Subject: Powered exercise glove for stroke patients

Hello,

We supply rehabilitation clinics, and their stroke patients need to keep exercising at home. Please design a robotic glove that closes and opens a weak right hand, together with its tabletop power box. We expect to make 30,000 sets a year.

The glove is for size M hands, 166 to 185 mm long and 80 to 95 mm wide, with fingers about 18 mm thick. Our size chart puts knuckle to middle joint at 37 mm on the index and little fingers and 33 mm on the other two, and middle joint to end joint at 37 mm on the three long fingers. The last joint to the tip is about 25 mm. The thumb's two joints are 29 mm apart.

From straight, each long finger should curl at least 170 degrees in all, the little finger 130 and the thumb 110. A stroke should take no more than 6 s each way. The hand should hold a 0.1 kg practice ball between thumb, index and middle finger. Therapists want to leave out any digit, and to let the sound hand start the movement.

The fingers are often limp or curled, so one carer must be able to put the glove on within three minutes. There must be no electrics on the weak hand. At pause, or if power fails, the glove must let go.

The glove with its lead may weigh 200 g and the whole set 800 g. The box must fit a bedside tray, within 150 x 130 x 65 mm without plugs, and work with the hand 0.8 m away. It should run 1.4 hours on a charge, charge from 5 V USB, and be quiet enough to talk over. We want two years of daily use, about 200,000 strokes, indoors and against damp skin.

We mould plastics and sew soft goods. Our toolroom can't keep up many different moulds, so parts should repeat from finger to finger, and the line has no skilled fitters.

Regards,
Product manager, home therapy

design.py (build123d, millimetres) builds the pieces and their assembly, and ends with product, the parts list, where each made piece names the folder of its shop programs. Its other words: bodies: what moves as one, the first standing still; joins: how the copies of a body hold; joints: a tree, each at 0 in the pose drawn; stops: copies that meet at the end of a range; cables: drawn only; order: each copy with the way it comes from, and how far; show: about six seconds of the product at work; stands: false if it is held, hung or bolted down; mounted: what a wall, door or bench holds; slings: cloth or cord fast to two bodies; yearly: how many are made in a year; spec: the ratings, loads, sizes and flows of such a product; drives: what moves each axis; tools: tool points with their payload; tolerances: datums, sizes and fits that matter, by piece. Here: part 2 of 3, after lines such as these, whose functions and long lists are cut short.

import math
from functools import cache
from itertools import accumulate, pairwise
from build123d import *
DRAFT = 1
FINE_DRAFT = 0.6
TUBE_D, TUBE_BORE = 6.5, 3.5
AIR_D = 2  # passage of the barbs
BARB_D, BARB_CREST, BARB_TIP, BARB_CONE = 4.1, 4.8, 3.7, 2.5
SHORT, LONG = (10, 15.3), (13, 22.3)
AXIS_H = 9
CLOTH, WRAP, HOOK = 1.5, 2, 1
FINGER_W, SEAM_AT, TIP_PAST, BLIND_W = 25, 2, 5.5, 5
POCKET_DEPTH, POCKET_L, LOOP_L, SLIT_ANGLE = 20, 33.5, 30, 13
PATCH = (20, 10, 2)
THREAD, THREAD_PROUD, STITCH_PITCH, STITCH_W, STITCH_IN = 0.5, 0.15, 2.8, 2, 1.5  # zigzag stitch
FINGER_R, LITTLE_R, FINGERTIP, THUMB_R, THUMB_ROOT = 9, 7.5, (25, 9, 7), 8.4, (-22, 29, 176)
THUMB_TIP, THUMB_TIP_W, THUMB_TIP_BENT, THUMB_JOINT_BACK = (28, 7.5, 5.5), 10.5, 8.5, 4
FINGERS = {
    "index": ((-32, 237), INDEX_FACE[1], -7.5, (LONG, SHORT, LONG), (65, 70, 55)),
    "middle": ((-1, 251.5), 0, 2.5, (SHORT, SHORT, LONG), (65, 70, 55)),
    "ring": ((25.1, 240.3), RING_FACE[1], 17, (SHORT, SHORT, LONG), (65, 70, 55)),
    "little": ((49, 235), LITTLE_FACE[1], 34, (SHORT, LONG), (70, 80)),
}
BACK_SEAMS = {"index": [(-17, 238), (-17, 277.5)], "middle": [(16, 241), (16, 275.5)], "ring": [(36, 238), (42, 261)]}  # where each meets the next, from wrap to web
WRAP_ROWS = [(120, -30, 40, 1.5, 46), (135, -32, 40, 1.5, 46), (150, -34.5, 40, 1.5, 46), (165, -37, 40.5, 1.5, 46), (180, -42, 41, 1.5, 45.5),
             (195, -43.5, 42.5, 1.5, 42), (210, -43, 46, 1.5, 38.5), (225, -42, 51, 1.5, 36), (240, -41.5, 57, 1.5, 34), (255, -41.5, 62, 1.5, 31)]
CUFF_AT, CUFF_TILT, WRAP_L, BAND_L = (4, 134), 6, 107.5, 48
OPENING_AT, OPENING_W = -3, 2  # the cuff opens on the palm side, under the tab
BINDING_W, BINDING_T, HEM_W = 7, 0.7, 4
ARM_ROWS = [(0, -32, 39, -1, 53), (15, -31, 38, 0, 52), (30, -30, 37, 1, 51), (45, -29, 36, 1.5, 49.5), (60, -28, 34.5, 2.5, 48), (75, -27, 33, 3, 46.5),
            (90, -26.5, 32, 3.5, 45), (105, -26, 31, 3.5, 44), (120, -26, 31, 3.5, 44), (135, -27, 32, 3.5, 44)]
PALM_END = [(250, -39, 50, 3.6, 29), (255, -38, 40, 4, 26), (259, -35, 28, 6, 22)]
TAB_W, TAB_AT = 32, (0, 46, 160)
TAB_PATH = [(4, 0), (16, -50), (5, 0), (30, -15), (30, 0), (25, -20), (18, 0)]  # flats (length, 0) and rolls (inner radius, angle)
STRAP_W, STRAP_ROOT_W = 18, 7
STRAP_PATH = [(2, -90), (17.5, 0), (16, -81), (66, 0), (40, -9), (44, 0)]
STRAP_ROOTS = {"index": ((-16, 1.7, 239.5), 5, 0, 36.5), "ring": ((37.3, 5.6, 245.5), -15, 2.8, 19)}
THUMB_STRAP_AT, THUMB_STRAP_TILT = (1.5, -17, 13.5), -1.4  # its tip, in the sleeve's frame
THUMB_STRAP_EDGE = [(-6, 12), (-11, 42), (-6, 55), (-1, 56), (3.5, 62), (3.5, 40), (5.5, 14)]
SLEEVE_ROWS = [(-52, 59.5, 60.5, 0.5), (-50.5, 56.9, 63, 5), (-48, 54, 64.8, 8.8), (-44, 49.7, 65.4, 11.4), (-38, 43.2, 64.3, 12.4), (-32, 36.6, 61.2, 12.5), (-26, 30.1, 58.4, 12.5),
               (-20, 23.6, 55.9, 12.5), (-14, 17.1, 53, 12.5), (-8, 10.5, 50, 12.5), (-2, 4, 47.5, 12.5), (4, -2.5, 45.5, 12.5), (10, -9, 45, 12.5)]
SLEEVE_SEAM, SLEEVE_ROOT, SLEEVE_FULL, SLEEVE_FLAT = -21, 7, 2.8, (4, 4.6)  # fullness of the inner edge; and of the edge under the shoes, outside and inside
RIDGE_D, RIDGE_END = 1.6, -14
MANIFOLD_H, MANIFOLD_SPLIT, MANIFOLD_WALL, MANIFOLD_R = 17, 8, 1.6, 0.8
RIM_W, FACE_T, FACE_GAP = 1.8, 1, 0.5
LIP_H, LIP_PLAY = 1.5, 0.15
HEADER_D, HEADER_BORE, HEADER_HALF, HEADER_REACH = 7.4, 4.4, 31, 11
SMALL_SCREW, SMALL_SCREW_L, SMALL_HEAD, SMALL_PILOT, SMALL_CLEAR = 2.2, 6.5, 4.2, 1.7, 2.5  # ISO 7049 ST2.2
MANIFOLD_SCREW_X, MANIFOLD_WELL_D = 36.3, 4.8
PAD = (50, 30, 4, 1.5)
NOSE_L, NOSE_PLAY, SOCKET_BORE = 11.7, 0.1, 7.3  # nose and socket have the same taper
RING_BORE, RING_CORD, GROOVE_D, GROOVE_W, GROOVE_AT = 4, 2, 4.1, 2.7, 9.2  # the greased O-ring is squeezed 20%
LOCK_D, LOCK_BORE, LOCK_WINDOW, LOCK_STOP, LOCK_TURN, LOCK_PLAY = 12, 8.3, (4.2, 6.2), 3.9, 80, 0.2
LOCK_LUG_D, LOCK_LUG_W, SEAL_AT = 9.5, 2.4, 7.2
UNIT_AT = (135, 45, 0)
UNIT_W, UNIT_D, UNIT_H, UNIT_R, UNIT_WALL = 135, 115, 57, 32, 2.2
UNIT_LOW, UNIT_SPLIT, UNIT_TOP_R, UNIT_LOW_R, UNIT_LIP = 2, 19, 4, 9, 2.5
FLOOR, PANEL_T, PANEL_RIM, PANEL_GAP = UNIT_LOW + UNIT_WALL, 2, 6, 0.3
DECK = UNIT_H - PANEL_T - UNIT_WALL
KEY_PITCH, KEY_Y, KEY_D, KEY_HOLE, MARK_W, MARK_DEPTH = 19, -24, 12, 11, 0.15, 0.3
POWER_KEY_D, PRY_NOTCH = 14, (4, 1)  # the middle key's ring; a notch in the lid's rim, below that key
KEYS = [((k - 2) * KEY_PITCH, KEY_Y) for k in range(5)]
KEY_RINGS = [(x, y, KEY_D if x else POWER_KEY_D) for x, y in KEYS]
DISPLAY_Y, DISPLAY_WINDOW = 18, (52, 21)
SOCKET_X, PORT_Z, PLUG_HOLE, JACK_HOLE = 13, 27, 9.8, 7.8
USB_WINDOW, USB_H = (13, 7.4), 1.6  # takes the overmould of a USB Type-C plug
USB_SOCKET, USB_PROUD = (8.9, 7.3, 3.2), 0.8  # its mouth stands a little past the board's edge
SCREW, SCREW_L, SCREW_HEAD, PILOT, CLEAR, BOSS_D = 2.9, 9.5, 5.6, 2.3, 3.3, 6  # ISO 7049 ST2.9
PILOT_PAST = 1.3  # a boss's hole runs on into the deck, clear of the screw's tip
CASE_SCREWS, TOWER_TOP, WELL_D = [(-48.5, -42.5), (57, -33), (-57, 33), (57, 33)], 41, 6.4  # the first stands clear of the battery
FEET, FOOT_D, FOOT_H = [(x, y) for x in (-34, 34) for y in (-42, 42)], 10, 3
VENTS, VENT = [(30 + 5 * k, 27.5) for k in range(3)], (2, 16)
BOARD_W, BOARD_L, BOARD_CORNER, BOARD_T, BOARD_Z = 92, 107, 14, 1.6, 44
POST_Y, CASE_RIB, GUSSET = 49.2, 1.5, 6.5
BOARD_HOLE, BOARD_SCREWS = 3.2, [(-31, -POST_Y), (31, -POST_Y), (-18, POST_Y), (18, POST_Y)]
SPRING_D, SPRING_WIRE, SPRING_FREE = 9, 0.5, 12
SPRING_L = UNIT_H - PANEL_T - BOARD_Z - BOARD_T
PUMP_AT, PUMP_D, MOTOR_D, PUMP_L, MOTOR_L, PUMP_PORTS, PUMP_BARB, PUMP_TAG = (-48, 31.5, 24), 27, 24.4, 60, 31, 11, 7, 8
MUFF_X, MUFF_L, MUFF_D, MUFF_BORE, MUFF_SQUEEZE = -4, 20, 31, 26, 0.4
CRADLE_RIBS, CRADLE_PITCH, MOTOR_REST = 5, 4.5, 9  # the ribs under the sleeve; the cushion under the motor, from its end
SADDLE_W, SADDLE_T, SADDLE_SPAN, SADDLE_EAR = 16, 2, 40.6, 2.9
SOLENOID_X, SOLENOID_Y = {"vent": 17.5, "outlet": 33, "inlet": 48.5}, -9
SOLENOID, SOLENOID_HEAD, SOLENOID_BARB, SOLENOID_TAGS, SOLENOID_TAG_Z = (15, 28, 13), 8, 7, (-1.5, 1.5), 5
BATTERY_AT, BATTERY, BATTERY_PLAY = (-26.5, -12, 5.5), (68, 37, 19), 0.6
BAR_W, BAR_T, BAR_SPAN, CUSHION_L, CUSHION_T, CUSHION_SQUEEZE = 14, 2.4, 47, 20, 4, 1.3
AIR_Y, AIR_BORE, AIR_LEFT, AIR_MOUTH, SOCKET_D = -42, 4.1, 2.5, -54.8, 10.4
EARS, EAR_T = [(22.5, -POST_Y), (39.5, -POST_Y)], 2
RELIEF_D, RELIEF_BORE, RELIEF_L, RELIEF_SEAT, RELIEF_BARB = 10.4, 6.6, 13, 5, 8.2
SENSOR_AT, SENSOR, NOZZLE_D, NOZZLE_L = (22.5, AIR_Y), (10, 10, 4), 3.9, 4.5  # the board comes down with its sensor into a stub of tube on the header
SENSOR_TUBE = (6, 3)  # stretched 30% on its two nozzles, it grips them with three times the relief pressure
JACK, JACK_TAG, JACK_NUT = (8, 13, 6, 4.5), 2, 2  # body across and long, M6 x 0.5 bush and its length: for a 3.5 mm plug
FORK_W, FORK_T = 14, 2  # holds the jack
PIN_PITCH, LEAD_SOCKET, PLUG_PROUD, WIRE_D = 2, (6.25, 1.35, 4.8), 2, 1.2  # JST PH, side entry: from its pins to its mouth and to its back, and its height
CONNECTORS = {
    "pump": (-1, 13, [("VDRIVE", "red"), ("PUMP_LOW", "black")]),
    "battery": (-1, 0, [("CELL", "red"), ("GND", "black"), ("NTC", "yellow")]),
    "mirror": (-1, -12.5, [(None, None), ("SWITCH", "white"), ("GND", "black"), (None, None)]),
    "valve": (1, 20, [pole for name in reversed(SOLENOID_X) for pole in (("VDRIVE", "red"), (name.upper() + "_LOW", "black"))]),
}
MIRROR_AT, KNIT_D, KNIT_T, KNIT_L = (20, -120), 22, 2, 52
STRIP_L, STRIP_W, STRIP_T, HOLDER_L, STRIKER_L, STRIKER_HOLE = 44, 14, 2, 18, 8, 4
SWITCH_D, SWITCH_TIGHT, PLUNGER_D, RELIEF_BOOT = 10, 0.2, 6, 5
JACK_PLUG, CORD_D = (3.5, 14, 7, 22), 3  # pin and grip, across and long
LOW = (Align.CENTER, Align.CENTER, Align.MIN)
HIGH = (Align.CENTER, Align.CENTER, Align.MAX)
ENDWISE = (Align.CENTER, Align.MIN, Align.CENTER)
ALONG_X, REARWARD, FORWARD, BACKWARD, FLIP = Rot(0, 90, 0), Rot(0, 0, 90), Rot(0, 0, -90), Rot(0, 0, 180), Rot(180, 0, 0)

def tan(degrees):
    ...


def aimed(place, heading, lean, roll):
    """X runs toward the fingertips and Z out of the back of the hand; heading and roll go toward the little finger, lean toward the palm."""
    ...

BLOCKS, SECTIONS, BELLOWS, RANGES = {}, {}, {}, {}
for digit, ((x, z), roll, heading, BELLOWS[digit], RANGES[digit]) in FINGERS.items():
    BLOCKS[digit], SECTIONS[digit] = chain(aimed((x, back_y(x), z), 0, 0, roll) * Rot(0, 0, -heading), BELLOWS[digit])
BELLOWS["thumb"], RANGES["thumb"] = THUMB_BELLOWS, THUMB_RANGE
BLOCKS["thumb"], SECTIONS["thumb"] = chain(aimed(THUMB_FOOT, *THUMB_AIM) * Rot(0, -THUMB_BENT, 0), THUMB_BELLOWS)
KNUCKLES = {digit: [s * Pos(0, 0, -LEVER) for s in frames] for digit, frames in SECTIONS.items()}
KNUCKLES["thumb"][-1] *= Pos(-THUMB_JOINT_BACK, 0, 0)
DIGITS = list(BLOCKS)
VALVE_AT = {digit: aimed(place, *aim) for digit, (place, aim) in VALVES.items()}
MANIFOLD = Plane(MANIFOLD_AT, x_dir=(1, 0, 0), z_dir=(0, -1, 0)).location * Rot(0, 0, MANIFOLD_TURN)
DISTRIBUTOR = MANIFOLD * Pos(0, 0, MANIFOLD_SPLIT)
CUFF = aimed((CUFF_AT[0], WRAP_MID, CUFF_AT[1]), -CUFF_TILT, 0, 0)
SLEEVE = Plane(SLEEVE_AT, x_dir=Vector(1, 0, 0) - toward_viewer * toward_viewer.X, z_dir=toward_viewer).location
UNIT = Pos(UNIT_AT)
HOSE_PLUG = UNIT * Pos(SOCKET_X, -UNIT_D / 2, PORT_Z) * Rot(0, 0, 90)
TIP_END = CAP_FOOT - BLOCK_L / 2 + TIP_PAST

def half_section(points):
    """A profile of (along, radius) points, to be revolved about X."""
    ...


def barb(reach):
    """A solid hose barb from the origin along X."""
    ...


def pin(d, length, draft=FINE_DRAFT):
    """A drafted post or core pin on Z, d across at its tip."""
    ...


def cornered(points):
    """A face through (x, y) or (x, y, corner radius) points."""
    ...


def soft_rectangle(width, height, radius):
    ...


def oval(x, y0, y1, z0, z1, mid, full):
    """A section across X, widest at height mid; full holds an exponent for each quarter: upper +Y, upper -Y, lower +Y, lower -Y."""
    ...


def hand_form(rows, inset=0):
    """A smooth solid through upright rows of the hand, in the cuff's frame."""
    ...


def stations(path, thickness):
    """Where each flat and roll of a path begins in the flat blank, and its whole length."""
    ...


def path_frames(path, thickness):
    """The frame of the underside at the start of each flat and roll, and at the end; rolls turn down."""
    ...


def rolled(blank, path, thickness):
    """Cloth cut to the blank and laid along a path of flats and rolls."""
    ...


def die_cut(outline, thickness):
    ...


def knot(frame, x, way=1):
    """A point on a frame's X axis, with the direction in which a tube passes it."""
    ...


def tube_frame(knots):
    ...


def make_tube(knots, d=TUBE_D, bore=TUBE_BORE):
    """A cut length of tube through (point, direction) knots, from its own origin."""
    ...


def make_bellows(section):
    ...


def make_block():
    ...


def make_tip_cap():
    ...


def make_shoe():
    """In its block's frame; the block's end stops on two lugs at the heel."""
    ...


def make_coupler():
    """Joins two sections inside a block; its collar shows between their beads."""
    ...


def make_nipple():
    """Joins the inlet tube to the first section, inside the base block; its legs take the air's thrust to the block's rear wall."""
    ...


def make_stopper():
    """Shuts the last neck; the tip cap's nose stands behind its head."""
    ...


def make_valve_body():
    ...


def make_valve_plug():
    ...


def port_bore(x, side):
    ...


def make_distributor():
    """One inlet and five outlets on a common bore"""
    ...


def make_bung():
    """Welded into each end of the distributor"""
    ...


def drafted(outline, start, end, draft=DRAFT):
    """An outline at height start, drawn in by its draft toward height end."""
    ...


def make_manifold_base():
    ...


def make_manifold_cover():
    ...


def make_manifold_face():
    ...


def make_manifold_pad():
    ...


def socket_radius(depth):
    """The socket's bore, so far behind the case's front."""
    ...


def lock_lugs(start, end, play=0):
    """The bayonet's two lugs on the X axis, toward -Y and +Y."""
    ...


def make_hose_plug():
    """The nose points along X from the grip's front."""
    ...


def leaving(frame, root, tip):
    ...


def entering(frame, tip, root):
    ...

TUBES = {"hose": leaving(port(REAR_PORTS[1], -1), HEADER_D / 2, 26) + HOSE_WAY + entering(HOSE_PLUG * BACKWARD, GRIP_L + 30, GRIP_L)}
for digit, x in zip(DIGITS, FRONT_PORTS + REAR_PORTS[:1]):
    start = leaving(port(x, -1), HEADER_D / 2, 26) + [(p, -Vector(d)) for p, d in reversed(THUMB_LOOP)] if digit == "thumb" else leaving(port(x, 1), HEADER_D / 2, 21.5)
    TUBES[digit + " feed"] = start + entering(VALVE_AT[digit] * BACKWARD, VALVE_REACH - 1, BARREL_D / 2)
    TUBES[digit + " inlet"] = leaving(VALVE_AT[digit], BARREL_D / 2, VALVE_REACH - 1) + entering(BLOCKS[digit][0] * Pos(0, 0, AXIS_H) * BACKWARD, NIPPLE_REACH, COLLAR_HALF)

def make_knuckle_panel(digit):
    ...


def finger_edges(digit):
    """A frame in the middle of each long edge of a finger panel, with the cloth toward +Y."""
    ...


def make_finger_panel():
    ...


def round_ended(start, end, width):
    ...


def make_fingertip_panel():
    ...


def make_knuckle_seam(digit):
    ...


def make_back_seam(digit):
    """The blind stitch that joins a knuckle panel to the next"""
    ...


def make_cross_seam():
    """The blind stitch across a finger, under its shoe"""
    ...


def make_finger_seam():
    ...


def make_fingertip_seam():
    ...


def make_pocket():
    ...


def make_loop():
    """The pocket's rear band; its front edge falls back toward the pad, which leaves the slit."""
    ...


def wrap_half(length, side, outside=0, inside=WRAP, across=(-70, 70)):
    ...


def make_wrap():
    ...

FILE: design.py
def make_wrist_band():
    """The flap on the thumb's side, whose pile takes the tab's hooks."""
    return wrap_half(BAND_L, -1, across=(OPENING_AT + OPENING_W / 2, 70))


def make_wrist_flap():
    """The flap on the little finger's side, which carries the tab."""
    return wrap_half(BAND_L, -1, across=(-70, OPENING_AT - OPENING_W / 2))


def make_binding():
    """Runs round the cuff from one flap's end to the other's."""
    with BuildPart() as part:
        add(wrap_half(BINDING_W, 0, -BINDING_T, 0))
        with Locations((0, OPENING_AT, 0)):
            Box(4 * BINDING_W, OPENING_W, 60, align=HIGH, mode=Mode.SUBTRACT)
    return part.part


def sleeve_form(inset=0):
    """The thumb's sleeve as a solid, or the room inside it."""
    rows = SLEEVE_ROWS
    if inset:
        slope = lambda k, i: (rows[min(k + 1, len(rows) - 1)][i] - rows[k - 1][i]) / (rows[min(k + 1, len(rows) - 1)][0] - rows[k - 1][0])
        moved = lambda k, i, way: rows[k][i] + way * inset * math.hypot(1, slope(k, i))
        x, y0, y1, _ = rows[1]
        rows = [(x, (y0 + y1) / 2 - 0.3, (y0 + y1) / 2 + 0.3, 0.6)] + [(rows[k][0], moved(k, 1, 1), moved(k, 2, -1), moved(k, 3, -1)) for k in range(2, len(rows))]
    return Solid.make_loft([oval(x, y0, y1, -half, half, 0, (SLEEVE_FULL, SLEEVE_FLAT[bool(inset)]) * 2) for x, y0, y1, half in rows])


def make_sleeve(tip, side):
    start, end = (SLEEVE_ROWS[0][0] - 1, SLEEVE_SEAM) if tip else (SLEEVE_SEAM, SLEEVE_ROOT)
    with BuildPart() as part:
        add(sleeve_form())
        with Locations((start, 20, side * 15)):
            Box(end - start, 140, 30, align=(Align.MIN, Align.CENTER, Align.CENTER), mode=Mode.INTERSECT)
        add(sleeve_form(CLOTH), mode=Mode.SUBTRACT)
    return part.part


def make_ridge():
    """The overlocked seam along the thumb's inner edge."""
    with BuildPart() as part:
        with BuildLine():
            line = Spline(*[(x, upper) for x, _, upper, _ in SLEEVE_ROWS if x <= RIDGE_END])
        with BuildSketch(Plane(line @ 0, z_dir=line % 0)):
            Circle(RIDGE_D / 2)
        sweep()
    return part.part


def tab_blank():
    return round_ended(0, stations(TAB_PATH, WRAP)[-1], TAB_W)


def make_wrist_tab():
    return rolled(tab_blank(), TAB_PATH, WRAP)


def make_tab_binding():
    """The tape along the tab's free edge."""
    path = [(run + WRAP * bool(turn), turn) for run, turn in TAB_PATH]
    length = stations(path, BINDING_T)[-1]
    return rolled(round_ended(0, length, TAB_W) - round_ended(-1, length - HEM_W, TAB_W - 2 * HEM_W), path, BINDING_T)


def strap_path(digit):
    return [(STRAP_ROOTS[digit][-1], 0), *STRAP_PATH]


def strap_blank(digit):
    *_, a, b, _, end = stations(strap_path(digit), CLOTH)
    with BuildSketch() as sketch:
        edge = [(0, STRAP_ROOT_W / 2), (a, STRAP_ROOT_W / 2), (b, STRAP_W / 2)]
        add(cornered(edge + [(x, -y) for x, y in reversed(edge)]))
        add(round_ended(b, end, STRAP_W))
    return sketch.face()


def make_palm_strap(digit):
    return rolled(strap_blank(digit), strap_path(digit), CLOTH)


def make_thumb_strap():
    with BuildPart() as part:
        with BuildSketch():
            with BuildLine():
                edge = Polyline(*THUMB_STRAP_EDGE)
                Spline(edge @ 1, (0, 0), edge @ 0, tangents=((0, -1), (-1, 0), (0, 1)))
            make_face()
        extrude(amount=CLOTH, dir=(0, 0, 1))
    return part.part


def make_hook_patch():
    return die_cut(soft_rectangle(*PATCH), HOOK)


def make_box_stitch():
    """Sews a hook patch to its strap."""
    length, width = (size - 2 * STITCH_IN for size in PATCH[:2])
    with BuildPart() as part:
        with BuildSketch():
            Rectangle(length + THREAD, width + THREAD)
            Rectangle(length - THREAD, width - THREAD, mode=Mode.SUBTRACT)
        extrude(amount=HOOK + CLOTH + THREAD_PROUD)
    return part.part


TAB = Plane(TAB_AT, x_dir=(-1, 0, 0), z_dir=(0, 1, 0)).location * Pos(-TAB_PATH[4][0] / 2, 0, 0) * path_frames(TAB_PATH, WRAP)[4].inverse()
STRAPS = {digit: aimed(place, -swing, 0, 0) * Rot(0, tilt, 0) * Pos(0, 0, -CLOTH) for digit, (place, swing, tilt, _) in STRAP_ROOTS.items()}
THUMB_STRAP = SLEEVE * Pos(THUMB_STRAP_AT) * Rot(THUMB_STRAP_TILT, 0, 0)
PATCHES = [TAB * path_frames(TAB_PATH, WRAP)[-2] * Pos(6, 0, -HOOK) * Rot(0, 0, 90),
           *[strap * path_frames(strap_path(digit), CLOTH)[-1] * Pos(-17, 0, -HOOK) for digit, strap in STRAPS.items()],
           THUMB_STRAP * Pos(-0.5, 15, -HOOK) * Rot(0, 0, 90)]


# ---------------------------------------------------------------- the wearer's hand

def make_phalanx(length, radius=FINGER_R, socket=FINGER_R):
    """From its joint along X to the socket of the next one."""
    with BuildPart() as part:
        with BuildSketch():
            Circle(radius)
            Rectangle(length - 2, 2 * radius, align=(Align.MIN, Align.CENTER))
            if socket:
                with Locations((length, 0)):
                    Circle(socket + 0.3, mode=Mode.SUBTRACT)
            split(bisect_by=Plane.XZ, keep=Keep.BOTTOM)
        revolve(axis=Axis.X)
    return part.part


def make_fingertip(length, radius, tip):
    lean = (radius - tip) / (length - tip)
    side = math.sqrt(1 - lean ** 2)
    with BuildPart() as part:
        with BuildSketch():
            with BuildLine():
                flank = Line((radius * lean, radius * side), (length - tip + tip * lean, tip * side))
                RadiusArc((-radius, 0), flank @ 0, radius)
                RadiusArc(flank @ 1, (length, 0), tip)
                Line((length, 0), (-radius, 0))
            make_face()
        revolve(axis=Axis.X)
    return part.part


def make_thumb_tip():
    """Round at its joint, broad and flat at the nail."""
    length, radius, nail = THUMB_TIP
    with BuildPart() as part:
        Sphere(radius)
        add(Pos(radius, 0, 0) * scale(make_fingertip(length - radius, radius - 0.3, nail), (1, THUMB_TIP_W / radius, 1), mode=Mode.PRIVATE))
    return part.part


def bone(digit, k):
    """The frame of a phalanx, aimed at the next joint."""
    joint = Plane(KNUCKLES[digit][k])
    if k + 1 == len(KNUCKLES[digit]):
        return joint.location
    way = KNUCKLES[digit][k + 1].position - joint.origin
    return Plane(joint.origin, x_dir=way, z_dir=way.cross(joint.y_dir)).location


def bone_length(digit, k):
    return (KNUCKLES[digit][k + 1].position - KNUCKLES[digit][k].position).length


def make_hand():
    inside = [(z, x0 + WRAP, x1 - WRAP, y0 + WRAP, y1 - WRAP) for z, x0, x1, y0, y1 in WRAP_ROWS[2:-1]]
    thumb = KNUCKLES["thumb"][0].position
    with BuildPart() as part:
        add(CUFF * hand_form(ARM_ROWS + inside + PALM_END))
        add(Solid.make_cone(FINGER_R + 2, THUMB_R - 1, (thumb - THUMB_ROOT).length, Plane(THUMB_ROOT, z_dir=thumb - THUMB_ROOT)))
        for digit in DIGITS:
            with Locations(bone(digit, 0)):
                add(make_phalanx(40, {"thumb": THUMB_R, "little": LITTLE_R}.get(digit, FINGER_R) + 0.3, 0), mode=Mode.SUBTRACT)
    return max(part.solids(), key=lambda s: s.volume)


# ---------------------------------------------------------------- pump unit

def unit_outline(inset=0):
    return soft_rectangle(UNIT_W - 2 * inset, UNIT_D - 2 * inset, UNIT_R - inset)


def unit_form(inset, start, end, radius):
    with BuildPart() as part:
        add(drafted(unit_outline(inset), start, end))
        fillet(part.faces().sort_by(Axis.Z)[-1 if end > start else 0].edges(), radius)
    return part.part


def front_holes():
    return [Pos(x, UNIT_WALL + 0.5 - UNIT_D / 2, PORT_Z) * Rot(90, 0, 0) * Solid.make_cylinder(d / 2, 30) for x, d in ((SOCKET_X, PLUG_HOLE), (-SOCKET_X, JACK_HOLE))]


def usb_window():
    plane = Plane((0, UNIT_D / 2 - UNIT_WALL - 1, BOARD_Z + BOARD_T + USB_H), x_dir=(1, 0, 0), z_dir=(0, 1, 0))
    return Solid.extrude(plane * soft_rectangle(*USB_WINDOW, 3), (0, 30, 0))


def pry_notch():
    return drafted(Pos(0, -UNIT_D / 2) * Face.make_rect(PRY_NOTCH[0], 2 * UNIT_WALL), UNIT_SPLIT, UNIT_SPLIT + PRY_NOTCH[1])


def make_top_shell():
    with BuildPart() as part:
        add(unit_form(0, UNIT_SPLIT, UNIT_H, UNIT_TOP_R))
        add(unit_form(UNIT_WALL, UNIT_SPLIT, DECK, UNIT_TOP_R - UNIT_WALL), mode=Mode.SUBTRACT)
        add(drafted(unit_outline(UNIT_WALL / 2), UNIT_SPLIT, UNIT_SPLIT + UNIT_LIP + LIP_PLAY), mode=Mode.SUBTRACT)
        add(drafted(unit_outline(PANEL_RIM), UNIT_H, UNIT_H - PANEL_T), mode=Mode.SUBTRACT)
        with BuildSketch(Plane.XY.offset(DECK)):
            with Locations(*KEYS):
                Circle(KEY_HOLE / 2)
            with Locations((0, DISPLAY_Y)):
                RectangleRounded(*DISPLAY_WINDOW, 1)
        extrude(amount=UNIT_WALL, mode=Mode.SUBTRACT)
        with Locations(*CASE_SCREWS):  # screw bosses
            add(Pos(0, 0, DECK) * FLIP * pin(BOSS_D, DECK - TOWER_TOP + LIP_H))
            add(Pos(0, 0, TOWER_TOP - LIP_H) * pin(PILOT - 0.1, DECK + PILOT_PAST - TOWER_TOP + LIP_H), mode=Mode.SUBTRACT)
        add([*front_holes(), usb_window(), pry_notch()], mode=Mode.SUBTRACT)
    return part.part


PAD_T = CUSHION_T - CUSHION_SQUEEZE
BARS = [Pos(*BATTERY_AT[:2], BATTERY_AT[2] + BATTERY[2] + PAD_T), *[Pos((a + b) / 2, SOLENOID_Y, PORT_Z + SOLENOID[2] / 2 + PAD_T) for a, b in pairwise(SOLENOID_X.values())]]
PUMP_SADDLE = Pos(MUFF_X, *PUMP_AT[1:])
MUFF_R = MUFF_D / 2 - MUFF_SQUEEZE
# Cushions that the pump lies against: under its motor, at its motor's end, and under its ports
PUMP_PADS = [Pos(PUMP_AT) * place for place in (Pos(MOTOR_REST, 0, -MOTOR_D / 2 - PAD_T), Pos(-PAD_T, 0, -4) * ALONG_X * REARWARD,
                                                Pos(PUMP_L + PAD_T, 0, -TUBE_D / 2 - 1 - BAR_W / 2) * Rot(0, -90, 0))]
JACK_AT = Pos(-SOCKET_X, AIR_MOUTH + JACK[3], PORT_Z) * Rot(-90, 0, 0)
# Posts in the bottom shell: x, y, top, and the thickness of what is screwed to each
CLAMP_POSTS = [(*(bar * Pos(0, side * BAR_SPAN / 2, 0)).position, BAR_T) for bar in BARS for side in (-1, 1)]
CLAMP_POSTS += [(*(PUMP_SADDLE * Pos(0, side * SADDLE_SPAN / 2, 0)).position, SADDLE_T) for side in (-1, 1)]
CLAMP_POSTS += [(x, y, PORT_Z - EAR_T / 2, EAR_T) for x, y in EARS]
POSTS = CLAMP_POSTS + [(x, y, BOARD_Z, BOARD_T) for x, y in BOARD_SCREWS]


def floor_holes():
    """The screw wells, and the cores that keep the posts hollow"""
    wells = [Pos(x, y, UNIT_LOW) * pin(WELL_D, TOWER_TOP - LIP_H - 2 - UNIT_LOW) for x, y in CASE_SCREWS]
    return wells + [Pos(x, y, UNIT_LOW) * pin(3, top - SCREW_L - 1.5 - UNIT_LOW) for x, y, top, _ in POSTS]


def rib(x, y, across, along, top):
    return drafted(Pos(x, y) * Face.make_rect(across, along), FLOOR, top, FINE_DRAFT)


def battery_form():
    with BuildPart() as part:
        with BuildSketch(Plane.YZ):
            with Locations((0, BATTERY[2] / 2)):
                SlotOverall(*BATTERY[1:])
        extrude(amount=BATTERY[0] / 2, both=True)
    return part.part


def wall_ribs():
    """Webs from the wall to the posts near it and to the jack's fork, and the battery's left stop"""
    rim, (x, y, _) = UNIT_SPLIT + UNIT_LIP - 0.3, BATTERY_AT
    ribs = [rib(x - BATTERY[0] / 2 - BATTERY_PLAY - GUSSET / 2, y + side * 6, GUSSET, CASE_RIB, rim) for side in (-1, 1)]
    ribs += [rib(x, y + math.copysign(GUSSET / 2 + 2, y), CASE_RIB, GUSSET, rim) for x, y, _, _ in POSTS if abs(y) >= POST_Y]
    ribs += [rib(side * (FORK_W - CASE_RIB) / 2 - SOCKET_X, JACK_AT.position.Y - 2, CASE_RIB + 0.2, 2 * GUSSET, rim) for side in (-1, 1)]
    inside = unit_form(UNIT_WALL * 0.75, UNIT_SPLIT + UNIT_LIP, FLOOR - 0.5, UNIT_LOW_R - UNIT_WALL)
    return [web & inside for web in ribs]


def jack_fork():
    """The jack drops into its slot, and its nut clamps it there"""
    x, y, z = JACK_AT.position
    with BuildPart() as part:
        add(rib(x, y - FORK_T / 2, FORK_W, FORK_T + 2 * (z - FLOOR) * tan(FINE_DRAFT), z + JACK[0] / 2))
        with BuildSketch(Plane.XZ):
            with Locations((x, z)):
                Circle(JACK[2] / 2 + 0.1)
                Trapezoid(JACK[2] + 0.2, JACK[0], 90 + DRAFT, align=(Align.CENTER, Align.MIN))
        extrude(amount=UNIT_D, mode=Mode.SUBTRACT)
    return part.part


def pump_seat():
    """The sleeve's cradle, and what the three cushions are stuck to"""
    (_, y, z), (rest, rear, front) = PUMP_AT, (pad.position for pad in PUMP_PADS)
    muff = Pos(MUFF_X - MUFF_L, y, z) * ALONG_X * Solid.make_cylinder(MUFF_R, 2 * MUFF_L)
    ribs = [rib(MUFF_X + (k - (CRADLE_RIBS - 1) / 2) * CRADLE_PITCH, y, CASE_RIB, PUMP_D, z - 8) - muff for k in range(CRADLE_RIBS)]
    ribs += [rib(rest.X + k * CRADLE_PITCH, y, CASE_RIB, CUSHION_L, rest.Z) for k in (-1, 0, 1)]
    for pad, side, width, height in ((rear, -1, BAR_W, CUSHION_L), (front, 1, CUSHION_L, BAR_W)):
        top, lean = pad.Z + height / 2, (pad.Z - FLOOR) * tan(FINE_DRAFT)
        ribs += [rib(pad.X + side * (CASE_RIB / 2 + 0.1), y, CASE_RIB + 0.2 + 2 * lean, width, top), rib(pad.X + side * 2.2, y, 4, CASE_RIB, top - 0.5)]
    return ribs


def valve_cradles():
    """Two walls under the solenoid valves; their left ends stop the battery"""
    first, *_, last = SOLENOID_X.values()
    middle, seat, reach = (first + last) / 2, PORT_Z - SOLENOID[2] / 2, (first + last) / 2 - BATTERY_AT[0] - BATTERY[0] / 2 - BATTERY_PLAY
    valves = drafted(Pos(middle, SOLENOID_Y) * Face.make_rect(last - first + SOLENOID[0] + 0.3, SOLENOID[1]), seat + 3, seat)
    return [rib(middle, SOLENOID_Y + dy, 2 * reach, CASE_RIB + 0.2, seat + 3) - valves for dy in (-4, 11)]

def make_bottom_shell():
    bx, by, bz = BATTERY_AT
    with BuildPart() as part:
        add(unit_form(0, UNIT_SPLIT, UNIT_LOW, UNIT_LOW_R))
        add(drafted(unit_outline(UNIT_WALL / 2 + LIP_PLAY), UNIT_SPLIT, UNIT_SPLIT + UNIT_LIP))
        add(unit_form(UNIT_WALL + 0.1, UNIT_SPLIT + UNIT_LIP, FLOOR, UNIT_LOW_R - UNIT_WALL), mode=Mode.SUBTRACT)
        add([rib(bx + dx, by, CASE_RIB, BATTERY[1] - 2, bz + 5) - Pos(BATTERY_AT) * battery_form() for dx in (-20, 20)])  # the battery's cradle
        add(rib((EARS[0][0] + EARS[1][0]) / 2, -POST_Y, EARS[1][0] - EARS[0][0], BOSS_D / 2, UNIT_SPLIT + UNIT_LIP))  # ties three posts together
        add([*wall_ribs(), jack_fork(), *pump_seat(), *valve_cradles()])
        with Locations(*[(x, y, FLOOR) for x, y in CASE_SCREWS]):
            add(pin(WELL_D + 3.2, TOWER_TOP - FLOOR))
        for x, y, top, _ in POSTS:
            add(Pos(x, y, FLOOR) * pin(BOSS_D, top - FLOOR))
            add(Pos(x, y, top) * Rot(180, 0, 0) * pin(PILOT - 0.1, SCREW_L), mode=Mode.SUBTRACT)
        add(floor_holes(), mode=Mode.SUBTRACT)
        with Locations(*[(x, y, TOWER_TOP) for x, y in CASE_SCREWS]):
            Cylinder(BOSS_D / 2 + LIP_PLAY + 0.05, LIP_H, align=HIGH, mode=Mode.SUBTRACT)
            Cylinder(CLEAR / 2, 10, align=HIGH, mode=Mode.SUBTRACT)
        with Locations(*[(x, y, FOOT_H) for x, y in FEET]):
            Cylinder(FOOT_D / 2 + 0.3, FOOT_H, align=HIGH, mode=Mode.SUBTRACT)
        with BuildSketch(Plane.XY.offset(UNIT_LOW)):
            with Locations(*VENTS):
                SlotOverall(VENT[1], VENT[0], rotation=90)
        extrude(amount=UNIT_WALL, mode=Mode.SUBTRACT)
    return part.part


def make_faceplate():
    with BuildPart() as part:
        extrude(unit_outline(PANEL_RIM + PANEL_GAP), PANEL_T)
        with BuildSketch(Plane.XY.offset(PANEL_T)):  # the rings by which the touch keys are found
            for x, y, d in KEY_RINGS:
                with Locations((x, y)):
                    Circle((d + MARK_W) / 2)
                    Circle((d - MARK_W) / 2, mode=Mode.SUBTRACT)
        extrude(amount=-MARK_DEPTH, mode=Mode.SUBTRACT)
    return part.part


AIR_BARBS = tuple(SOLENOID_X.values())
SENSOR_Z = BOARD_Z - SENSOR[2]


def air_bore():
    return Pos(AIR_LEFT, 0, 0) * ALONG_X * pin(AIR_BORE, AIR_BARBS[-1] + 1.5 - AIR_LEFT)


def sensor_bore():
    return Pos(SENSOR_AT[0], 0, HEADER_D / 2 + NOZZLE_L) * FLIP * pin(AIR_D, HEADER_D / 2 + NOZZLE_L)


SOCKET_AXIS, SOCKET_MOUTH = Pos(SOCKET_X, -UNIT_D / 2 - AIR_Y, 0) * REARWARD, AIR_MOUTH + UNIT_D / 2  # X is the depth behind the case's front


def socket_bore():
    """With the notches by which the plug's lugs go in."""
    floor, header = NOSE_L + 0.5, AIR_Y + UNIT_D / 2
    outline = [(SOCKET_MOUTH, 0), (SOCKET_MOUTH, LOCK_BORE / 2 + 0.3), (SOCKET_MOUTH + 0.3, LOCK_BORE / 2), (LOCK_WINDOW[1], LOCK_BORE / 2), (SEAL_AT, SOCKET_BORE / 2),
               (floor, socket_radius(floor)), (floor, AIR_D / 2), (header, AIR_D / 2), (header, 0)]
    return SOCKET_AXIS * (Solid.revolve(half_section(outline), 360, Axis.X) + Rot(90 - LOCK_TURN / 2, 0, 0) * lock_lugs(SOCKET_MOUTH, LOCK_WINDOW[1], LOCK_PLAY))


def make_air_socket():
    """The hose's socket, on a header that joins the three solenoid valves, the sensor and the relief valve"""
    with BuildPart() as part:
        with Locations(Pos(AIR_LEFT, 0, 0) * ALONG_X):
            Cylinder(HEADER_D / 2, AIR_BARBS[-1] + 3.2 - AIR_LEFT, align=LOW)
            Cone(HEADER_D / 2, RELIEF_BARB / 2, BARB_CONE, align=LOW)
        with Locations(Pos(SOCKET_X, -1.5, 0) * Rot(90, 0, 0)):
            Cylinder(SOCKET_D / 2, AIR_Y - AIR_MOUTH - 1.5, align=LOW)
        with Locations(SOCKET_AXIS * Pos(SOCKET_MOUTH, 0, 0) * ALONG_X):
            Cylinder(LOCK_D / 2, SEAL_AT + 0.4 - SOCKET_MOUTH, align=LOW)
        with Locations(*[Pos(x, 0, 0) * Rot(0, 0, 90) for x in AIR_BARBS]):
            add(barb(HEADER_REACH))
        add(Pos(SENSOR_AT[0], 0, 0) * pin(NOZZLE_D, HEADER_D / 2 + NOZZLE_L))
        chamfer(part.edges().group_by(Axis.Z)[-1], 0.4)
        with BuildSketch():
            with Locations((SOCKET_X, 0)):  # a web from the socket to the first ear
                Rectangle(EARS[0][0] - SOCKET_X, AIR_Y - EARS[0][1] + 3.5, align=(Align.MIN, Align.MAX))
            for x, y in EARS:
                with Locations(Pos(x, 0) * Rot(0, 0, -90)):
                    add(round_ended(0, AIR_Y - y + 3.5, 7))
                with Locations((x, y - AIR_Y)):
                    Circle(CLEAR / 2, mode=Mode.SUBTRACT)
        extrude(amount=EAR_T / 2, both=True)
        with Locations(SOCKET_AXIS * Pos(sum(LOCK_WINDOW) / 2, 0, 0)):  # the windows in which the lugs turn
            Box(LOCK_WINDOW[1] - LOCK_WINDOW[0], 2 * LOCK_STOP, 2 * LOCK_D, mode=Mode.SUBTRACT)
        add([air_bore(), socket_bore(), sensor_bore(), *[port_bore(x, 1) for x in AIR_BARBS]], mode=Mode.SUBTRACT)
    return part.part


def make_pump_saddle():
    """Clamps the pump in its sleeve"""
    with BuildPart() as part:
        with BuildSketch(Plane.YZ):
            Circle(MUFF_R + SADDLE_T)
            Rectangle(SADDLE_SPAN + 2 * SADDLE_EAR, 2 * SADDLE_T)
            Circle(MUFF_R, mode=Mode.SUBTRACT)
            Rectangle(2 * SADDLE_SPAN, SADDLE_SPAN, align=(Align.CENTER, Align.MIN), mode=Mode.INTERSECT)
        extrude(amount=SADDLE_W, both=True)
        add(drafted(soft_rectangle(SADDLE_W, SADDLE_SPAN + 2 * SADDLE_EAR, 2), 0, MUFF_R + SADDLE_T + 1), mode=Mode.INTERSECT)
        with Locations((0, -SADDLE_SPAN / 2), (0, SADDLE_SPAN / 2)):
            Cylinder(CLEAR / 2, 4 * SADDLE_T, mode=Mode.SUBTRACT)
    return part.part


def make_clamp_bar():
    """One holds the battery, and two the solenoid valves"""
    with BuildPart() as part:
        add(drafted(soft_rectangle(BAR_W, BAR_SPAN + 8, 4), 0, BAR_T))
        with Locations((0, -BAR_SPAN / 2), (0, BAR_SPAN / 2)):
            Cylinder(CLEAR / 2, 4 * BAR_T, mode=Mode.SUBTRACT)
    return part.part


def make_cushion():
    """Foam under a clamp bar and round the pump"""
    return die_cut(soft_rectangle(BAR_W, CUSHION_L, 1), CUSHION_T)


def make_muff():
    """Sponge, squeezed by a third between pump and saddle: it keeps the pump's hum from the case"""
    with BuildPart() as part:
        with Locations(ALONG_X):
            Cylinder(MUFF_D / 2, MUFF_L)
            Cylinder(MUFF_BORE / 2, MUFF_L, mode=Mode.SUBTRACT)
    return part.part


def board_outline():
    rear = [(BOARD_W / 2, BOARD_L / 2 - BOARD_CORNER), (BOARD_W / 2 - BOARD_CORNER, BOARD_L / 2)]
    right = [(x, -y) for x, y in reversed(rear)] + rear
    return right + [(-x, y) for x, y in reversed(right)]


def make_board():
    with BuildPart() as part:
        extrude(cornered(board_outline()), BOARD_T)
        with Locations(*BOARD_SCREWS):
            Cylinder(BOARD_HOLE / 2, BOARD_T, align=LOW, mode=Mode.SUBTRACT)
    return part.part


def make_touch_spring():
    with BuildPart() as part:
        Cylinder(SPRING_D / 2, SPRING_L, align=LOW)
        Cylinder(SPRING_D / 2 - SPRING_WIRE, SPRING_L, align=LOW, mode=Mode.SUBTRACT)
    return part.part


# ---------------------------------------------------------------- mirror switch

SWITCH_Z = STRIP_T + SWITCH_D / 2


def switch_bore():
    return Pos(0, 0, SWITCH_Z) * ALONG_X * pin(SWITCH_D - 2 * SWITCH_TIGHT, HOLDER_L)


def make_switch_frame():
    """A soft strip along X with the switch's holder at its root and the striker at its tip."""
    top = 2 * SWITCH_Z
    with BuildPart() as part:
        with BuildSketch(Plane.XZ):
            add(cornered([(0, 0), (STRIP_L, 0), (STRIP_L, top, 1.5), (STRIP_L - STRIKER_L, top, 1.5), (STRIP_L - STRIKER_L, STRIP_T, 0.8), (HOLDER_L, STRIP_T, 0.8), (HOLDER_L, top), (0, top)]))
            with Locations((STRIP_L - STRIKER_L / 2, SWITCH_Z)):
                SlotOverall(SWITCH_D, STRIKER_HOLE, rotation=90, mode=Mode.SUBTRACT)
        extrude(amount=STRIP_W / 2, both=True, taper=FINE_DRAFT)
        add(switch_bore(), mode=Mode.SUBTRACT)
    return part.part


def make_switch():
    """On its own axis, along X from the holder's root, with its plunger held in."""
    tip = STRIP_L - STRIKER_L
    with BuildPart() as part:
        revolve(half_section([(-RELIEF_BOOT, 0), (-RELIEF_BOOT, CORD_D / 2 + 0.7), (0, PLUNGER_D / 2), (0, SWITCH_D / 2), (HOLDER_L, SWITCH_D / 2), (HOLDER_L, PLUNGER_D / 2),
                              (tip - 0.6, PLUNGER_D / 2), (tip, PLUNGER_D / 2 - 0.6), (tip, 0)]), Axis.X)
    return part.part


def make_knit():
    with BuildPart() as part:
        with Locations(ALONG_X):
            Cylinder(KNIT_D / 2, KNIT_L, align=LOW)
            Cylinder(KNIT_D / 2 - KNIT_T, KNIT_L, align=LOW, mode=Mode.SUBTRACT)
    return part.part


def make_jack_plug():
    """The pin points along Z from the grip's front."""
    pin_d, pin_l, grip_d, grip_l = JACK_PLUG
    with BuildPart() as part:
        revolve(half_section([(-grip_l, 0), (-grip_l, CORD_D / 2 + 0.7), (RELIEF_BOOT - grip_l, grip_d / 2), (0, grip_d / 2), (0, pin_d / 2), (pin_l - 1.5, pin_d / 2), (pin_l, pin_d / 4),
                              (pin_l, 0)]).rotate(Axis.Y, -90), Axis.Z)
    return part.part


# ---------------------------------------------------------------- bought parts

def make_pump():
    """From the motor's end along X; outlet toward -Y, inlet toward +Y."""
    with BuildPart() as part:
        revolve(half_section([(0, 0), (0, MOTOR_D / 2), (MOTOR_L, MOTOR_D / 2), (MOTOR_L, PUMP_D / 2), (PUMP_L - 1, PUMP_D / 2), (PUMP_L, PUMP_D / 2 - 1), (PUMP_L, 0)]), Axis.X)
        with Locations((PUMP_L, -PUMP_PORTS / 2, 0), (PUMP_L, PUMP_PORTS / 2, 0)):
            add(barb(PUMP_BARB))
            with Locations(ALONG_X):
                Cylinder(AIR_D / 2, 2 * PUMP_BARB, mode=Mode.SUBTRACT)
        with Locations((-1.25, -PUMP_TAG, 0), (-1.25, PUMP_TAG, 0)):
            Box(2.5, 0.5, 2)
    return part.part


def make_solenoid():
    """Along Y: the glove's port at -Y, the pump's at +Y, the room's on top of the head."""
    width, length, height = SOLENOID
    with BuildPart() as part:
        with Locations((0, SOLENOID_HEAD / 2, 0)):
            Box(width, length - SOLENOID_HEAD, height)
        with Locations(Rot(90, 0, 0)):
            Cylinder(height / 2 - 1.5, length / 2, align=LOW)
        with PolarLocations(length / 2, 2, 90):
            add(barb(SOLENOID_BARB))
        with Locations((0, (SOLENOID_HEAD - length) / 2, 0)):
            Cylinder(AIR_D, height / 2, align=LOW)
        with Locations(Rot(90, 0, 0)):
            Cylinder(AIR_D / 2, length + 2 * SOLENOID_BARB, mode=Mode.SUBTRACT)
        with Locations(*[(x, length / 2 + 1, SOLENOID_TAG_Z) for x in SOLENOID_TAGS]):
            Box(1.5, 2, 0.5)
    return part.part


def make_relief_valve():
    with BuildPart() as part:
        with Locations(ALONG_X):
            Cylinder(RELIEF_D / 2, RELIEF_L, align=HIGH)
            Cylinder(RELIEF_BORE / 2, RELIEF_SEAT, align=HIGH, mode=Mode.SUBTRACT)
        with Locations(Pos(-RELIEF_L, 0, 0) * ALONG_X):
            Cylinder(AIR_D / 2, 3, align=LOW, mode=Mode.SUBTRACT)
    return part.part


def make_sensor():
    with BuildPart() as part:
        Box(*SENSOR, align=HIGH)
        with Locations((0, 0, -SENSOR[2])):
            Cylinder(NOZZLE_D / 2, NOZZLE_L, align=HIGH)
            Cylinder(AIR_D / 2, NOZZLE_L, align=HIGH, mode=Mode.SUBTRACT)
        chamfer(part.edges().group_by(Axis.Z)[0].sort_by(SortBy.RADIUS)[-1], 0.4)
    return part.part


def make_jack():
    """The face that bears on the wall is z = 0; the bush points to -Z."""
    across, length, bush, bush_length = JACK
    with BuildPart() as part:
        Cylinder(across / 2, length, align=LOW)
        Cylinder(bush / 2, bush_length, align=HIGH)
        with Locations((0, 0, -bush_length)):
            Cylinder(JACK_PLUG[0] / 2 - 0.02, JACK_PLUG[1] + 1, align=LOW, mode=Mode.SUBTRACT)
        with Locations((-JACK_TAG, 0, length), (JACK_TAG, 0, length)):
            Box(0.5, 2, 3, align=LOW)
    return part.part


def make_jack_nut():
    with BuildPart() as part:
        Cylinder(JACK[0] / 2, JACK_NUT, align=HIGH)
        Cylinder(JACK[2] / 2, JACK_NUT, align=HIGH, mode=Mode.SUBTRACT)
    return part.part


def make_usb_socket():
    """It stands on the board, and its mouth is toward +Y."""
    width, length, height = USB_SOCKET
    with BuildPart() as part:
        Box(width, length, height, align=LOW)
        with Locations((0, 1, height / 2)):
            Box(width - 0.6, length, height - 0.6, mode=Mode.SUBTRACT)
        with Locations((0, -0.5, height / 2)):
            Box(6.7, length - 1, 0.7)  # tongue
    return part.part


def make_lead_socket(name):
    """Its pins stand along X, and its mouth is toward -Y."""
    (mouth, back, height), poles = LEAD_SOCKET, len(CONNECTORS[name][2])
    with BuildPart() as part:
        with Locations((0, -mouth, height / 2)):
            Box(poles * PIN_PITCH + 1.9, mouth + back, height, align=ENDWISE)
            Box(poles * PIN_PITCH + 0.8, mouth - back, height - 1.4, align=ENDWISE, mode=Mode.SUBTRACT)
            with Locations((0, 0, height / 2)):
                Box(1.2, mouth - back, 2, align=ENDWISE, mode=Mode.SUBTRACT)  # keyway
    return part.part


def make_lead_plug(name):
    (mouth, back, height), poles = LEAD_SOCKET, len(CONNECTORS[name][2])
    with BuildPart() as part:
        with Locations((0, -mouth - PLUG_PROUD, height / 2)):
            Box(poles * PIN_PITCH + 0.84, mouth - back + PLUG_PROUD, height - 1.36, align=ENDWISE)
            with Locations((0, 0, height / 2 - 0.6)):
                Box(1, mouth - back + PLUG_PROUD, 1, align=ENDWISE)
    return part.part


def make_screw(d, length, head):
    with BuildPart() as part:
        revolve(half_section([(-length, 0), (-length, 0.1 * d), (0.8 * d - length, d / 2), (0, d / 2), (0, head / 2), (0.48 * d, head / 2), (0.83 * d, head / 3), (0.83 * d, 0)]).rotate(Axis.Y, -90), Axis.Z)
        with Locations((0, 0, 0.83 * d)):
            Box(head / 2, d / 5, d / 2, align=HIGH, mode=Mode.SUBTRACT)
            Box(d / 5, head / 2, d / 2, align=HIGH, mode=Mode.SUBTRACT)
    return part.part


def make_o_ring():
    with BuildPart() as part:
        Torus((RING_BORE + RING_CORD) / 2, RING_CORD / 2)
    return part.part


def make_foot():
    with BuildPart() as part:
        Cone(FOOT_D * 0.42, FOOT_D / 2, FOOT_H, align=HIGH)
    return part.part


AIR_SOCKET, BOARD = UNIT * Pos(0, AIR_Y, PORT_Z), UNIT * Pos(0, 0, BOARD_Z)
SOLENOIDS = {name: UNIT * Pos(x, SOLENOID_Y, PORT_Z) for name, x in SOLENOID_X.items()}
LEADS = {name: Pos(side * (BOARD_W / 2 - LEAD_SOCKET[0]), y, BOARD_Z + BOARD_T) * Rot(0, 0, 90 * side) for name, (side, y, _) in CONNECTORS.items()}
KNIT = Pos(*MIRROR_AT, KNIT_D / 2)
SWITCH_FRAME = KNIT * Pos(0, 0, KNIT_D / 2 - 0.5)
for name, solenoid in SOLENOIDS.items():
    TUBES[name + " link"] = [knot(AIR_SOCKET * Pos(SOLENOID_X[name], 0, 0) * REARWARD, HEADER_D / 2), knot(solenoid * FORWARD, SOLENOID[1] / 2, -1)]
for name, side in (("outlet", -1), ("inlet", 1)):
    TUBES[name] = leaving(UNIT * Pos(PUMP_AT) * Pos(PUMP_L, side * PUMP_PORTS / 2, 0), 0, PUMP_BARB - 1) + entering(SOLENOIDS[name] * REARWARD, SOLENOID[1] / 2 + SOLENOID_BARB - 1, SOLENOID[1] / 2)
TUBES["sensor"] = [(Vector(UNIT_AT) + (*SENSOR_AT, z), (0, 0, 1)) for z in (PORT_Z + HEADER_D / 2, SENSOR_Z)]


def laid_tube(name, *size):
    return tube_frame(TUBES[name]) * make_tube(TUBES[name], *size)


# Copies that repeat from digit to digit, in the order of their numbers: (digit, index along it)
BLOCK_LIST = [(digit, k) for digit in DIGITS for k in range(len(BELLOWS[digit]))]
FRAME_LIST = [(digit, k) for digit in DIGITS for k in range(len(BLOCKS[digit]))]
NECK_LIST = [(digit, k) for digit, k in BLOCK_LIST if k]
SHORT_LIST, LONG_LIST = ([(digit, k) for digit, k in BLOCK_LIST if BELLOWS[digit][k] == section] for section in (SHORT, LONG))
LONG_FINGERS = [digit for digit in FINGERS if len(BELLOWS[digit]) == 3]
CROSS_LIST = [(digit, k) for digit, k in NECK_LIST if digit in FINGERS]
ON_AXIS, SKIN_SIDE = Pos(0, 0, AXIS_H), Pos(0, 0, THREAD - THREAD_PROUD - CLOTH)

if __name__ == "__main__":
    block, cap, shoe, coupler, nipple, stopper = make_block(), make_tip_cap(), make_shoe(), make_coupler(), make_nipple(), make_stopper()
    short_bellows, long_bellows = make_bellows(SHORT), make_bellows(LONG)
    valve_body, valve_plug = make_valve_body(), make_valve_plug()
    finger_panel, tip_panel, pocket, loop, patch = make_finger_panel(), make_fingertip_panel(), make_pocket(), make_loop(), make_hook_patch()
    short_bone, middle_bone, fingertip = make_phalanx(bone_length("middle", 0)), make_phalanx(bone_length("middle", 1)), make_fingertip(*FINGERTIP)
    finger_seam, tip_seam, cross_seam, box_stitch = make_finger_seam(), make_fingertip_seam(), make_cross_seam(), make_box_stitch()
    bung, bar, cushion, spring, solenoid, foot = make_bung(), make_clamp_bar(), make_cushion(), make_touch_spring(), make_solenoid(), make_foot()
    screw, small_screw = make_screw(SCREW, SCREW_L, SCREW_HEAD), make_screw(SMALL_SCREW, SMALL_SCREW_L, SMALL_HEAD)
    link = make_tube(TUBES["outlet link"])
    under = Pos(0, 0, -CLOTH)
    pocket_mouth = TIP_END - POCKET_L

    assembly = Compound(children=[
        Location() * make_hand(),  # Hand-1
        *[bone(digit, 0) * short_bone for digit in ("middle", "ring")],  # Proximal phalanx
        bone("index", 0) * make_phalanx(bone_length("index", 0)),  # Index phalanx-1
        bone("little", 0) * make_phalanx(bone_length("little", 0), LITTLE_R, FINGER_R),  # Little phalanx-1
        *[bone(digit, 1) * middle_bone for digit in LONG_FINGERS],  # Middle phalanx
        *[KNUCKLES[digit][-1] * fingertip for digit in FINGERS],  # Distal phalanx
        bone("thumb", 0) * make_phalanx(bone_length("thumb", 0), THUMB_R, THUMB_TIP[1]),  # Thumb phalanx-1
        bone("thumb", 1) * Rot(0, -THUMB_TIP_BENT, 0) * make_thumb_tip(),  # Thumb tip-1

        CUFF * make_wrap(),  # Hand wrap-1
        CUFF * make_wrist_band(),  # Wrist band-1
        CUFF * make_wrist_flap(),  # Wrist flap-1
        CUFF * make_binding(),  # Cuff binding-1
        TAB * make_wrist_tab(),  # Wrist tab-1
        TAB * Pos(0, 0, WRAP) * make_tab_binding(),  # Tab binding-1
        BLOCKS["index"][0] * under * make_knuckle_panel("index"),  # Index knuckle panel-1
        BLOCKS["middle"][0] * under * make_knuckle_panel("middle"),  # Middle knuckle panel-1
        BLOCKS["ring"][0] * under * make_knuckle_panel("ring"),  # Ring knuckle panel-1
        BLOCKS["little"][0] * under * make_knuckle_panel("little"),  # Little knuckle panel-1
        *[BLOCKS[digit][1] * under * finger_panel for digit in LONG_FINGERS],  # Finger panel
        *[BLOCKS[digit][-1] * under * tip_panel for digit in FINGERS],  # Fingertip panel
        *[BLOCKS[digit][-1] * Pos(pocket_mouth, 0, -CLOTH) * FLIP * pocket for digit in FINGERS],  # Fingertip pocket
        *[BLOCKS[digit][-1] * Plane((pocket_mouth - LOOP_L / 2, FINGER_W / 2 - CLOTH, -CLOTH), x_dir=(0, 0, -1), z_dir=(0, 1, 0)).location * loop for digit in FINGERS],  # Pocket band
        SLEEVE * make_sleeve(False, 1),  # Thumb root back-1
        SLEEVE * make_sleeve(False, -1),  # Thumb root lining-1
        SLEEVE * make_sleeve(True, 1),  # Thumb tip back-1
        SLEEVE * make_sleeve(True, -1),  # Thumb pocket-1
        BLOCKS["index"][0] * make_knuckle_seam("index"),  # Index knuckle seam-1
        BLOCKS["middle"][0] * make_knuckle_seam("middle"),  # Middle knuckle seam-1
        BLOCKS["ring"][0] * make_knuckle_seam("ring"),  # Ring knuckle seam-1
        BLOCKS["little"][0] * make_knuckle_seam("little"),  # Little knuckle seam-1
        BLOCKS["index"][0] * SKIN_SIDE * make_back_seam("index"),  # Index back seam-1
        BLOCKS["middle"][0] * SKIN_SIDE * make_back_seam("middle"),  # Middle back seam-1
        BLOCKS["ring"][0] * SKIN_SIDE * make_back_seam("ring"),  # Ring back seam-1
        *[BLOCKS[digit][k] * SKIN_SIDE * cross_seam for digit, k in CROSS_LIST],  # Cross seam
        *[place * finger_seam for digit in LONG_FINGERS for place in finger_edges(digit)],  # Finger seam
        *[BLOCKS[digit][-1] * tip_seam for digit in FINGERS],  # Fingertip seam
        SLEEVE * make_ridge(),  # Thumb seam-1
        THUMB_STRAP * make_thumb_strap(),  # Thumb strap-1
        STRAPS["index"] * make_palm_strap("index"),  # Index strap-1
        STRAPS["ring"] * make_palm_strap("ring"),  # Ring strap-1
        *[place * patch for place in PATCHES],  # Hook patch
        *[place * box_stitch for place in PATCHES[1:]],  # Box stitch

        *[BLOCKS[digit][k] * Rot(0, 0, 180 * ((digit, k) in NECK_LIST)) * shoe for digit, k in FRAME_LIST],  # Shoe
        *[BLOCKS[digit][k] * Rot(0, 0, 180 * ((digit, k) == ("thumb", 0))) * block for digit, k in BLOCK_LIST],  # Block
        *[BLOCKS[digit][-1] * cap for digit in DIGITS],  # Tip cap
        *[SECTIONS[digit][k] * short_bellows for digit, k in SHORT_LIST],  # Short bellows
        *[SECTIONS[digit][k] * long_bellows for digit, k in LONG_LIST],  # Long bellows
        *[BLOCKS[digit][0] * ON_AXIS * nipple for digit in DIGITS],  # Inlet nipple
        *[BLOCKS[digit][k] * ON_AXIS * coupler for digit, k in NECK_LIST],  # Coupler
        *[BLOCKS[digit][-1] * ON_AXIS * BACKWARD * stopper for digit in DIGITS],  # Stopper
        *[VALVE_AT[digit] * valve_body for digit in DIGITS],  # Valve body
        *[VALVE_AT[digit] * valve_plug for digit in DIGITS],  # Valve plug
        laid_tube("index feed"),  # Index feed tube-1
        laid_tube("middle feed"),  # Middle feed tube-1
        laid_tube("ring feed"),  # Ring feed tube-1
        laid_tube("little feed"),  # Little feed tube-1
        laid_tube("thumb feed"),  # Thumb feed tube-1
        laid_tube("index inlet"),  # Index inlet tube-1
        laid_tube("middle inlet"),  # Middle inlet tube-1
        laid_tube("ring inlet"),  # Ring inlet tube-1
        laid_tube("little inlet"),  # Little inlet tube-1
        laid_tube("thumb inlet"),  # Thumb inlet tube-1
        MANIFOLD * Pos(0, 0, -PAD[3]) * make_manifold_pad(),  # Manifold pad-1
        MANIFOLD * make_manifold_base(),  # Manifold base-1
        MANIFOLD * make_manifold_cover(),  # Manifold cover-1
        MANIFOLD * Pos(0, 0, MANIFOLD_H - FACE_T) * make_manifold_face(),  # Manifold face-1
        DISTRIBUTOR * make_distributor(),  # Distributor-1
        *[DISTRIBUTOR * Pos(side * HEADER_HALF, 0, 0) * Rot(0, 90 * side, 0) * bung for side in (-1, 1)],  # Bung
        *[MANIFOLD * Pos(side * MANIFOLD_SCREW_X, 0, MANIFOLD_SPLIT - LIP_H - MANIFOLD_WALL) * FLIP * small_screw for side in (-1, 1)],  # Manifold screw
        laid_tube("hose"),  # Hose-1
        HOSE_PLUG * Rot(90 + LOCK_TURN / 2, 0, 0) * make_hose_plug(),  # Hose plug-1
        HOSE_PLUG * Pos(GROOVE_AT, 0, 0) * ALONG_X * make_o_ring(),  # O-ring-1

        UNIT * make_bottom_shell(),  # Bottom shell-1
        UNIT * make_top_shell(),  # Top shell-1
        UNIT * Pos(0, 0, UNIT_H - PANEL_T) * make_faceplate(),  # Faceplate-1
        *[UNIT * Pos(x, y, FOOT_H) * foot for x, y in FEET],  # Rubber foot
        UNIT * Pos(PUMP_AT) * make_pump(),  # Pump-1
        UNIT * PUMP_SADDLE * make_muff(),  # Pump sleeve-1
        UNIT * PUMP_SADDLE * make_pump_saddle(),  # Pump saddle-1
        SOLENOIDS["vent"] * solenoid,  # Vent solenoid valve-1
        SOLENOIDS["outlet"] * solenoid,  # Outlet solenoid valve-1
        SOLENOIDS["inlet"] * solenoid,  # Inlet solenoid valve-1
        UNIT * Pos(BATTERY_AT) * battery_form(),  # Battery-1
        *[UNIT * place * bar for place in BARS],  # Clamp bar
        *[UNIT * place * cushion for place in [place * Pos(0, SOLENOID_HEAD / 2 * (k > 0), -CUSHION_T) for k, place in enumerate(BARS)] + PUMP_PADS],  # Cushion
        AIR_SOCKET * make_air_socket(),  # Air socket-1
        AIR_SOCKET * Pos(AIR_LEFT + RELIEF_SEAT, 0, 0) * make_relief_valve(),  # Relief valve-1
        *[tube_frame(TUBES[name + " link"]) * link for name in SOLENOIDS],  # Link tube
        laid_tube("outlet"),  # Pressure tube-1
        laid_tube("inlet"),  # Suction tube-1
        laid_tube("sensor", *SENSOR_TUBE),  # Sensor tube-1
        BOARD * make_board(),  # Control board-1
        *[BOARD * Pos(x, y, BOARD_T) * spring for x, y in KEYS],  # Touch spring
        BOARD * Pos(SENSOR_AT) * make_sensor(),  # Pressure sensor-1
        BOARD * Pos(0, BOARD_L / 2 + USB_PROUD - USB_SOCKET[1] / 2, BOARD_T) * make_usb_socket(),  # USB socket-1

        UNIT * LEADS["pump"] * make_lead_socket("pump"),  # Pump socket-1
        UNIT * LEADS["pump"] * make_lead_plug("pump"),  # Pump plug-1
        UNIT * LEADS["battery"] * make_lead_socket("battery"),  # Battery socket-1
        UNIT * LEADS["battery"] * make_lead_plug("battery"),  # Battery plug-1
        UNIT * LEADS["mirror"] * make_lead_socket("mirror"),  # Jack lead socket-1
        UNIT * LEADS["mirror"] * make_lead_plug("mirror"),  # Jack lead plug-1
        UNIT * LEADS["valve"] * make_lead_socket("valve"),  # Solenoid lead socket-1
        UNIT * LEADS["valve"] * make_lead_plug("valve"),  # Solenoid lead plug-1
        UNIT * JACK_AT * make_jack(),  # Mirror jack-1
        UNIT * JACK_AT * Pos(0, 0, -FORK_T) * make_jack_nut(),  # Jack nut-1
        *[UNIT * Pos(x, y, top + thickness) * screw for x, y, top, thickness in CLAMP_POSTS],  # Clamp screw
        *[BOARD * Pos(x, y, BOARD_T) * screw for x, y in BOARD_SCREWS],  # Board screw
        *[UNIT * Pos(x, y, TOWER_TOP - LIP_H - 2) * FLIP * screw for x, y in CASE_SCREWS],  # Case screw

        KNIT * make_knit(),  # Finger sleeve-1
        SWITCH_FRAME * make_switch_frame(),  # Switch frame-1
        SWITCH_FRAME * Pos(0, 0, SWITCH_Z) * make_switch(),  # Mirror switch-1
        UNIT * JACK_AT * Pos(0, 0, -JACK[3]) * make_jack_plug(),  # Mirror plug-1
    ])


# ---------------------------------------------------------------- the product

ORANGE, BLACK_CLOTH, BLACK, WHITE, SKIN = "#f2701d fabric", "#121212 fabric", "#232326 plastic", "#f2f2f2 plastic", "#d6a283 rubber"
JOINT_NAMES = {digit: ("MCP", "IP") if digit == "thumb" else ("MCP", "PIP", "DIP") for digit in DIGITS}
BONES = {"index": ["Index phalanx-1", "Middle phalanx-1", "Distal phalanx-1"], "middle": ["Proximal phalanx-1", "Middle phalanx-2", "Distal phalanx-2"],
         "ring": ["Proximal phalanx-2", "Middle phalanx-3", "Distal phalanx-3"], "little": ["Little phalanx-1", "Distal phalanx-4"], "thumb": ["Thumb phalanx-1", "Thumb tip-1"]}
PANELS = {"index": ["Index knuckle panel-1", "Finger panel-1", "Fingertip panel-1"], "middle": ["Middle knuckle panel-1", "Finger panel-2", "Fingertip panel-2"],
          "ring": ["Ring knuckle panel-1", "Finger panel-3", "Fingertip panel-3"], "little": ["Little knuckle panel-1", "Fingertip panel-4"], "thumb": ["Thumb root back-1", "Thumb tip back-1"]}
LININGS = ["Thumb root lining-1", "Thumb pocket-1"]
SEAMS = {"index": [["Index knuckle seam-1"], ["Finger seam-1", "Finger seam-2"], ["Fingertip seam-1"]], "middle": [["Middle knuckle seam-1"], ["Finger seam-3", "Finger seam-4"], ["Fingertip seam-2"]],
         "ring": [["Ring knuckle seam-1"], ["Finger seam-5", "Finger seam-6"], ["Fingertip seam-3"]], "little": [["Little knuckle seam-1"], ["Fingertip seam-4"]],
         "thumb": [[], ["Thumb seam-1"]]}
BACK_STITCHES = {digit: f"{digit.capitalize()} back seam-1" for digit in BACK_SEAMS}
CROSS_STITCHES = {place: f"Cross seam-{k + 1}" for k, place in enumerate(CROSS_LIST)}
STITCHING = [name for digit in DIGITS for seams in SEAMS[digit] for name in seams] + [*BACK_STITCHES.values(), *CROSS_STITCHES.values(), "Box stitch-1", "Box stitch-2", "Box stitch-3"]
CLOSURES = ["Wrist tab-1", "Index strap-1", "Ring strap-1", "Thumb strap-1"]
HAND = ["Hand-1", *[name for digit in DIGITS for name in BONES[digit]]]
